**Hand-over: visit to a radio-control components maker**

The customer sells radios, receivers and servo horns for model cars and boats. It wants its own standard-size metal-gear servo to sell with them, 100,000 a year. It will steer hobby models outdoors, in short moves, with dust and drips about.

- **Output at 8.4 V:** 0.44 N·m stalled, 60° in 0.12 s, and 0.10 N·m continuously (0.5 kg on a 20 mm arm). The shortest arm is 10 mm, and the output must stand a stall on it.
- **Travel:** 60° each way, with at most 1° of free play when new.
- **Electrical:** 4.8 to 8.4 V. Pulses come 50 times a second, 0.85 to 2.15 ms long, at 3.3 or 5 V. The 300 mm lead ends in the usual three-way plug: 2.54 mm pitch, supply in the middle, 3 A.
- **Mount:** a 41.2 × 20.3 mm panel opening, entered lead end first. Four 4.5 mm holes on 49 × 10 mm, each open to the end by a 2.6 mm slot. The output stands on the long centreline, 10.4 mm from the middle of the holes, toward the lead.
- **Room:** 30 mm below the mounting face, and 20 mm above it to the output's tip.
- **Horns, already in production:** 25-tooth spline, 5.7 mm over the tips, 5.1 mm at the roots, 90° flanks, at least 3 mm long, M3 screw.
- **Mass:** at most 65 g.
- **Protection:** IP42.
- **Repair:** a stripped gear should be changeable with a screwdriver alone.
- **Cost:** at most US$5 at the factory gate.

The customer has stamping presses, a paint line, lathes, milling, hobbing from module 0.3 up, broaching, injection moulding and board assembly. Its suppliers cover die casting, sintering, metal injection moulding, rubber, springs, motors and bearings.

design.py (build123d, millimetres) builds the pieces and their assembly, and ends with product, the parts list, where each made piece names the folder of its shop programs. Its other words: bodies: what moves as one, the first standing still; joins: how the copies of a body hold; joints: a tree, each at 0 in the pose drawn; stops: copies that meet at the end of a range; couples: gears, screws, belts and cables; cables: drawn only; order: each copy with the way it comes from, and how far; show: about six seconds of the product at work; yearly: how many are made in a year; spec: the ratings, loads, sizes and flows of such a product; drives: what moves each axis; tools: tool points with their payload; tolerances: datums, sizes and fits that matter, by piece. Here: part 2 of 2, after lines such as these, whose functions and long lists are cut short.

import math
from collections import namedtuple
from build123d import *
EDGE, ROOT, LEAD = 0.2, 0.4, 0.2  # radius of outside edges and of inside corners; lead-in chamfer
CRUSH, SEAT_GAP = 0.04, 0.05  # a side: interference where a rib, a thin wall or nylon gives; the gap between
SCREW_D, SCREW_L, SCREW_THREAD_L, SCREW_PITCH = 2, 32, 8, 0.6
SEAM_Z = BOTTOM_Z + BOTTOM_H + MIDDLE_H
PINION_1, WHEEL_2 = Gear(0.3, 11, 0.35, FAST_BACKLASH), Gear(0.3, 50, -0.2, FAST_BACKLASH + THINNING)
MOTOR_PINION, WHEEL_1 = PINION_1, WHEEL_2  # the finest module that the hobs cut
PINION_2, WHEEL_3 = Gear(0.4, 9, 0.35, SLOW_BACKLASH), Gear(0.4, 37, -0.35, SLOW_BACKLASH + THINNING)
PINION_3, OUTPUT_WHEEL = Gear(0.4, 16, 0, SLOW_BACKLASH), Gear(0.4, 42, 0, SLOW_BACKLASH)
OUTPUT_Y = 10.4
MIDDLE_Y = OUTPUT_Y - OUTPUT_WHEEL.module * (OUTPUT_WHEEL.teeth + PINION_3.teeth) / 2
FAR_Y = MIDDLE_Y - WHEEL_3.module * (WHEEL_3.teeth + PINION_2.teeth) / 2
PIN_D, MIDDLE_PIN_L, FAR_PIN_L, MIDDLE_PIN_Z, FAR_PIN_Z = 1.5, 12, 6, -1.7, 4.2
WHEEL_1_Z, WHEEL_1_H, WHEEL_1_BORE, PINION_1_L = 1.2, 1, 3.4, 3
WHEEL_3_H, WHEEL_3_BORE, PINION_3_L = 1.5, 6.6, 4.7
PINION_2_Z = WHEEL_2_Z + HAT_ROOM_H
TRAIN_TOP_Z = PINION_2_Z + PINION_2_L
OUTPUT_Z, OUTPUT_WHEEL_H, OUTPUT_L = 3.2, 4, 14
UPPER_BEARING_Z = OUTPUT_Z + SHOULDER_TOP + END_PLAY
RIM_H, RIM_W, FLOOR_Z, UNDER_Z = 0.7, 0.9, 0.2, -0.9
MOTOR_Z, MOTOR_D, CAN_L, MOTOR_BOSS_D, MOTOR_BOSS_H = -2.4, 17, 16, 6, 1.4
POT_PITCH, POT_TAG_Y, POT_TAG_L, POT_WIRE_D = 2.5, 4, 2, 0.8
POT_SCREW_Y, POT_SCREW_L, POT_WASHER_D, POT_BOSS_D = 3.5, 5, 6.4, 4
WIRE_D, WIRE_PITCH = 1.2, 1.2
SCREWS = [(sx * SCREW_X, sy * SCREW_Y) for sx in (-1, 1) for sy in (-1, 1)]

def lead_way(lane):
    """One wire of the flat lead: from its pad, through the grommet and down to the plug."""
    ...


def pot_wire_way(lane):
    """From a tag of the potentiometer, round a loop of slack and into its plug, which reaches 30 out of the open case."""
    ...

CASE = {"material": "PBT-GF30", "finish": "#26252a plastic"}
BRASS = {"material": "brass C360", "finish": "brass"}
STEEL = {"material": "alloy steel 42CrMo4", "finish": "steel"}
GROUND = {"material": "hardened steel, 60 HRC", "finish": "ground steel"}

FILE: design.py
MOTOR = "brushed DC servo motor 17 x 18 wound for 8.4 V, 9 ohm: 19600 rpm, stall 3.4 mN m at 0.93 A"
POT = "servo potentiometer 5k linear, 220 degrees, D shaft"
BEARING = "ball bearing MR106 6 x 10 x 2.5"
TOP, UNDER = [0, 0, 1], [0, 0, -1]
SPLINE_TIP, HORN_R = [0, OUTPUT_Y, SEAM_Z + OUTPUT_Z + OUTPUT_L], 20


def hinge(name, y, z):
    return {"name": name, "type": "hinge", "on": "case", "moves": name, "at": [0, y, SEAM_Z + z], "axis": TOP}


def forming_thread(length, threaded):
    return [{"male": True, "d": SCREW_D, "pitch": -SCREW_PITCH, "from": [0, 0, threaded - length], "to": [0, 0, -length]}]


product = {
    "name": "Standard metal-gear analog RC servo",
    "yearly": 100000,
    "pieces": {
        "Top cover": {"folder": "top_cover", **CASE},
        "Middle case": {"folder": "middle_case", **CASE},
        "Bottom cover": {"folder": "bottom_cover", **CASE},
        "Label": {"folder": "label", "material": "PET", "finish": "#2e2c33 plastic"},
        "Grommet": {"folder": "grommet", "material": "rubber NBR", "finish": "black rubber"},
        "Output gear": {"folder": "output_gear", **BRASS},
        "Gear 3 wheel": {"folder": "gear_3_wheel", **BRASS},
        "Gear 3 pinion": {"folder": "gear_3_pinion", **STEEL},
        "Gear 2 wheel": {"folder": "gear_2_wheel", **BRASS},
        "Gear 2 pinion": {"folder": "gear_2_pinion", **STEEL},
        "Gear 1 wheel": {"folder": "gear_1_wheel", "material": "aluminium 6061-T6", "finish": "aluminium"},
        "Gear 1 pinion": {"folder": "gear_1_pinion", **BRASS},
        "Motor pinion": {"folder": "motor_pinion", **BRASS},
        "Pot key": {"folder": "pot_key", "material": "PA6", "finish": "white plastic"},
        "Board": {"folder": "board", "material": "FR4", "finish": "green"},
        # The armature isn't drawn, and its mass is counted with the can
        "Motor can": {"bought": MOTOR, "material": "steel", "finish": "zinc steel", "grams": 17.1},
        "Motor end cap": {"bought": MOTOR, "material": "PA66", "finish": "black plastic", "grams": 0.5},
        "Motor tab": {"bought": MOTOR, "material": "brass", "finish": "brass", "grams": 0.01},
        "Motor rotor": {"bought": MOTOR, "material": "steel", "finish": "steel", "grams": 0.3},
        "Pot body": {"bought": POT, "material": "PBT", "finish": "#1f7a5c plastic", "grams": 1.3},
        "Pot shaft": {"bought": POT, "material": "acetal", "finish": "black plastic", "grams": 0.2},
        "Pot socket": {"bought": "JST ZH header B3B-ZR, 3 pins at 1.5 mm, 1 A", "material": "PA66", "finish": "white plastic", "grams": 0.1},
        "Pot plug": {"bought": "JST ZH plug ZHR-3 with crimp contacts, 1 A", "material": "PA66", "finish": "white plastic", "grams": 0.1},
        "Bearing inner ring": {"bought": BEARING, **GROUND, "grams": 0.2},
        "Bearing outer ring": {"bought": BEARING, **GROUND, "grams": 0.4},
        "Middle pin": {"bought": "hardened dowel pin 1.5 m6 x 12, steel, ISO 8734", **GROUND, "grams": 0.17},
        "Far pin": {"bought": "hardened dowel pin 1.5 m6 x 6, steel, ISO 8734", **GROUND, "grams": 0.08},
        "Stop pin": {"bought": "hardened dowel pin 2 m6 x 5, steel", **GROUND, "grams": 0.12},
        "Case screw": {"bought": "thread-forming screw for plastics 2 x 32, cross pan head", "material": "steel", "finish": "blackened steel",
                       "grams": 0.85, "threads": forming_thread(SCREW_L, SCREW_THREAD_L)},
        "Pot screw": {"bought": "thread-forming screw for plastics 2 x 5, cross washer head", "material": "steel", "finish": "zinc steel",
                      "grams": 0.25, "threads": forming_thread(POT_SCREW_L, POT_SCREW_L)},
        "Plug": {"bought": "JR servo plug, 3 sockets at 2.54 mm, 4.8 to 8.4 V DC, 3 A", "material": "PA66", "finish": "black plastic", "grams": 0.6},
    },
    "bodies": {
        "case": ["Middle case-1", "Bearing inner ring-1"],
        "output": ["Output gear-1", "Stop pin-1", "Pot key-1", "Pot shaft-1", "Bearing outer ring-1", "Bearing inner ring-2"],
        "gear 3": ["Gear 3 wheel-1", "Gear 3 pinion-1"],
        "gear 2": ["Gear 2 wheel-1", "Gear 2 pinion-1"],
        "gear 1": ["Gear 1 wheel-1", "Gear 1 pinion-1"],
        "rotor": ["Motor rotor-1", "Motor pinion-1"],
    },
    "joins": [
        ["Gear 1 pinion-1", "Gear 1 wheel-1", "press"], ["Gear 2 pinion-1", "Gear 2 wheel-1", "press"],
        ["Gear 3 pinion-1", "Gear 3 wheel-1", "press"], ["Motor rotor-1", "Motor pinion-1", "press"],
        ["Stop pin-1", "Output gear-1", "press"], ["Pot key-1", "Output gear-1", "press"], ["Pot shaft-1", "Pot key-1", "press"],
        ["Bearing outer ring-1", "Output gear-1", "press"], ["Bearing outer ring-2", "Top cover-1", "press"],
        ["Middle pin-1", "Middle case-1", "press"], ["Far pin-1", "Middle case-1", "press"], ["Motor can-1", "Middle case-1", "press"],
        ["Board-1", "Motor tab-1", "solder"], ["Board-1", "Motor tab-2", "solder"], ["Pot socket-1", "Board-1", "solder"],
        ["Pot plug-1", "Pot socket-1", "press"], ["Label-1", "Top cover-1", "glue"],
    ],
    "joints": [
        {**hinge("output", OUTPUT_Y, UPPER_BEARING_Z), "range": [-60, 60]},  # commanded; the stop pin meets its lugs at 90 each way
        hinge("gear 3", MIDDLE_Y, TRAIN_TOP_Z - WHEEL_3_H),
        hinge("gear 2", FAR_Y, PINION_2_Z),
        hinge("gear 1", MIDDLE_Y, WHEEL_1_Z),
        hinge("rotor", FAR_Y, MOTOR_Z),
    ],
    "stops": [{"joint": "output", "at": angle, "between": ["Stop pin-1", "Top cover-1"]} for angle in (-90, 90)],
    "couples": [
        {"follows": "gear 3", "drive": "output", "ratio": -OUTPUT_WHEEL.teeth / PINION_3.teeth, "between": ["Gear 3 pinion-1", "Output gear-1"]},
        {"follows": "gear 2", "drive": "gear 3", "ratio": -WHEEL_3.teeth / PINION_2.teeth, "between": ["Gear 2 pinion-1", "Gear 3 wheel-1"]},
        {"follows": "gear 1", "drive": "gear 2", "ratio": -WHEEL_2.teeth / PINION_1.teeth, "between": ["Gear 1 pinion-1", "Gear 2 wheel-1"]},
        {"follows": "rotor", "drive": "gear 1", "ratio": -WHEEL_1.teeth / MOTOR_PINION.teeth, "between": ["Motor pinion-1", "Gear 1 wheel-1"]},
    ],
    # 223 : 1. At 8.4 V the motor turns the train at 18600 rpm, 500 degrees a second; stalled through lead and bridge, 3.3 mN m at 60% gives 0.44 N m.
    "drives": [{"joint": "output", "by": ["Motor can-1", "Motor rotor-1"], "rated": 0.1, "peak": 0.44, "speed": 500, "brake": False}],
    # The tool point is the outer hole of a horn, which is an accessory and isn't drawn
    "tools": [{"on": "Output gear-1", "at": [HORN_R, *SPLINE_TIP[1:]], "payload_kg": 0.5}],
    # Supply: 4.8 to 8.4 V from the receiver; at 8.4 V, 0.9 A stalled and 1.9 A on reversing. Red and brown wires (26 AWG), plug (3 A) to J1.
    # Logic: 3.3 V, 3 mA from the regulator U1, for the comparators U2 and U3 and the potentiometer.
    # Command: a 50 Hz pulse of 0.85 to 2.15 ms, 2.7 to 6 V, on the orange wire, J1 to U2. Without pulses the bridge is off; there is no brake.
    # Motor: H-bridge Q1 to Q4 (5 A), switched by U3; the motor's two tabs are soldered in at M1.
    # Potentiometer: 0.7 mA; three wires to the keyed socket J2, the wiper to U2. The trimmer RV1 sets neutral.
    # Each wire ends at its pad, without the bared end that is soldered in the hole
    "cables": [
        *[{"d": WIRE_D, "finish": f"{colour} plastic", "through": lead_way(lane)} for lane, colour in ((-1, "#e8862a"), (0, "#c0281e"), (1, "#5a3324"))],
        *[{"d": POT_WIRE_D, "finish": f"{colour} plastic", "through": pot_wire_way(lane)} for lane, colour in ((-1, "red"), (0, "white"), (1, "blue"))],
    ],
    "order": [
        {"put": ["Middle case-1"]},
        {"put": ["Middle pin-1", "Far pin-1"], "from": TOP, "travel": 12},
        {"put": ["Pot body-1", "Pot shaft-1"], "from": UNDER, "travel": 32},
        {"put": ["Pot screw-1"], "from": UNDER, "travel": 22},
        {"group": "motor", "steps": [
            {"put": ["Motor can-1", "Motor end cap-1", "Motor tab-1", "Motor tab-2", "Motor rotor-1"]},
            {"put": ["Motor pinion-1"], "from": TOP, "travel": 5}]},
        {"put": ["@motor"], "from": UNDER, "travel": 26},
        # The potentiometer is plugged in while the board lies beside the case
        {"group": "board", "steps": [
            {"put": ["Board-1"]},
            {"put": ["Pot socket-1"], "from": TOP, "travel": 5},
            {"put": ["Pot plug-1"], "from": TOP, "travel": 5}]},
        {"put": ["@board"], "from": UNDER, "travel": 10},
        {"put": ["Grommet-1"], "from": UNDER, "travel": 6},
        {"group": "gear 1", "steps": [{"put": ["Gear 1 wheel-1"]}, {"put": ["Gear 1 pinion-1"], "from": TOP, "travel": 5}]},
        {"put": ["@gear 1"], "from": TOP, "travel": 12},
        {"group": "gear 2", "steps": [{"put": ["Gear 2 wheel-1"]}, {"put": ["Gear 2 pinion-1"], "from": TOP, "travel": 5}]},
        {"put": ["@gear 2"], "from": TOP, "travel": 10},
        # A neutral pulse has centred the potentiometer, and the stop pin points away from the train
        {"group": "output gear", "steps": [
            {"put": ["Output gear-1"]},
            {"put": ["Stop pin-1"], "from": TOP, "travel": 15},
            {"put": ["Pot key-1"], "from": UNDER, "travel": 8},
            {"put": ["Bearing inner ring-1", "Bearing outer ring-1"], "from": UNDER, "travel": 8}]},  # pressed by its outer ring
        {"put": ["@output gear"], "from": TOP, "travel": 10},
        {"group": "gear 3", "steps": [{"put": ["Gear 3 wheel-1"]}, {"put": ["Gear 3 pinion-1"], "from": UNDER, "travel": 5}]},
        {"put": ["@gear 3"], "from": TOP, "travel": 15},
        {"group": "top cover", "steps": [
            {"put": ["Top cover-1"]},
            {"put": ["Bearing inner ring-2", "Bearing outer ring-2"], "from": UNDER, "travel": 14}]},  # pressed by its outer ring
        {"put": ["@top cover"], "from": TOP, "travel": 20},
        # Neutral is trimmed before the bottom cover goes on
        {"put": ["Bottom cover-1"], "from": UNDER, "travel": 8},
        {"put": [f"Case screw-{k + 1}" for k in range(len(SCREWS))], "from": UNDER, "travel": 36},
        {"put": ["Label-1"], "from": TOP, "travel": 8},
        {"put": ["Plug-1"], "from": [0, 1, 0], "travel": 10},  # it comes on the lead, which goes in with the board
    ],
    "show": [
        {"move": {"output": 60}, "seconds": 1},
        {"move": {"output": -60}, "seconds": 1.6},
        {"move": {"output": 30}, "seconds": 1.2},
        {"move": {"output": -30}, "seconds": 1},
        {"move": {"output": 0}, "seconds": 1},
    ],
    # The seats of both pins and of the motor set the centres of the first three meshes
    "tolerances": {"Middle case": {"features": [
        {"at": [0, y, z], "d": d + 2 * SEAT_GAP, "position": 0.1}
        for y, z, d in ((MIDDLE_Y, UNDER_Z, PIN_D), (FAR_Y, FAR_PIN_Z + LEAD, PIN_D), (FAR_Y, UNDER_Z - LEAD, MOTOR_BOSS_D))]}},
    "spec": {
        "grams": 58,
        "volts": 8.4, "watts": 16, "ip": 42,  # the top of the supply's range, on reversing; 8 W stalled
        "loads": [{"joint": "output", "newton_metres": 0.44},
                  {"on": "Output gear-1", "newtons": 44, "way": [1, 0, 0], "at": SPLINE_TIP}],  # stalled on a 10 mm horn
        "work": [{"drive": "rotor", "by": "motor", "out": "output", "travel": 120, "newtons": 440, "rated": 3.3}],
        "mates": [["Output gear-1", "M3"]],
    },
}
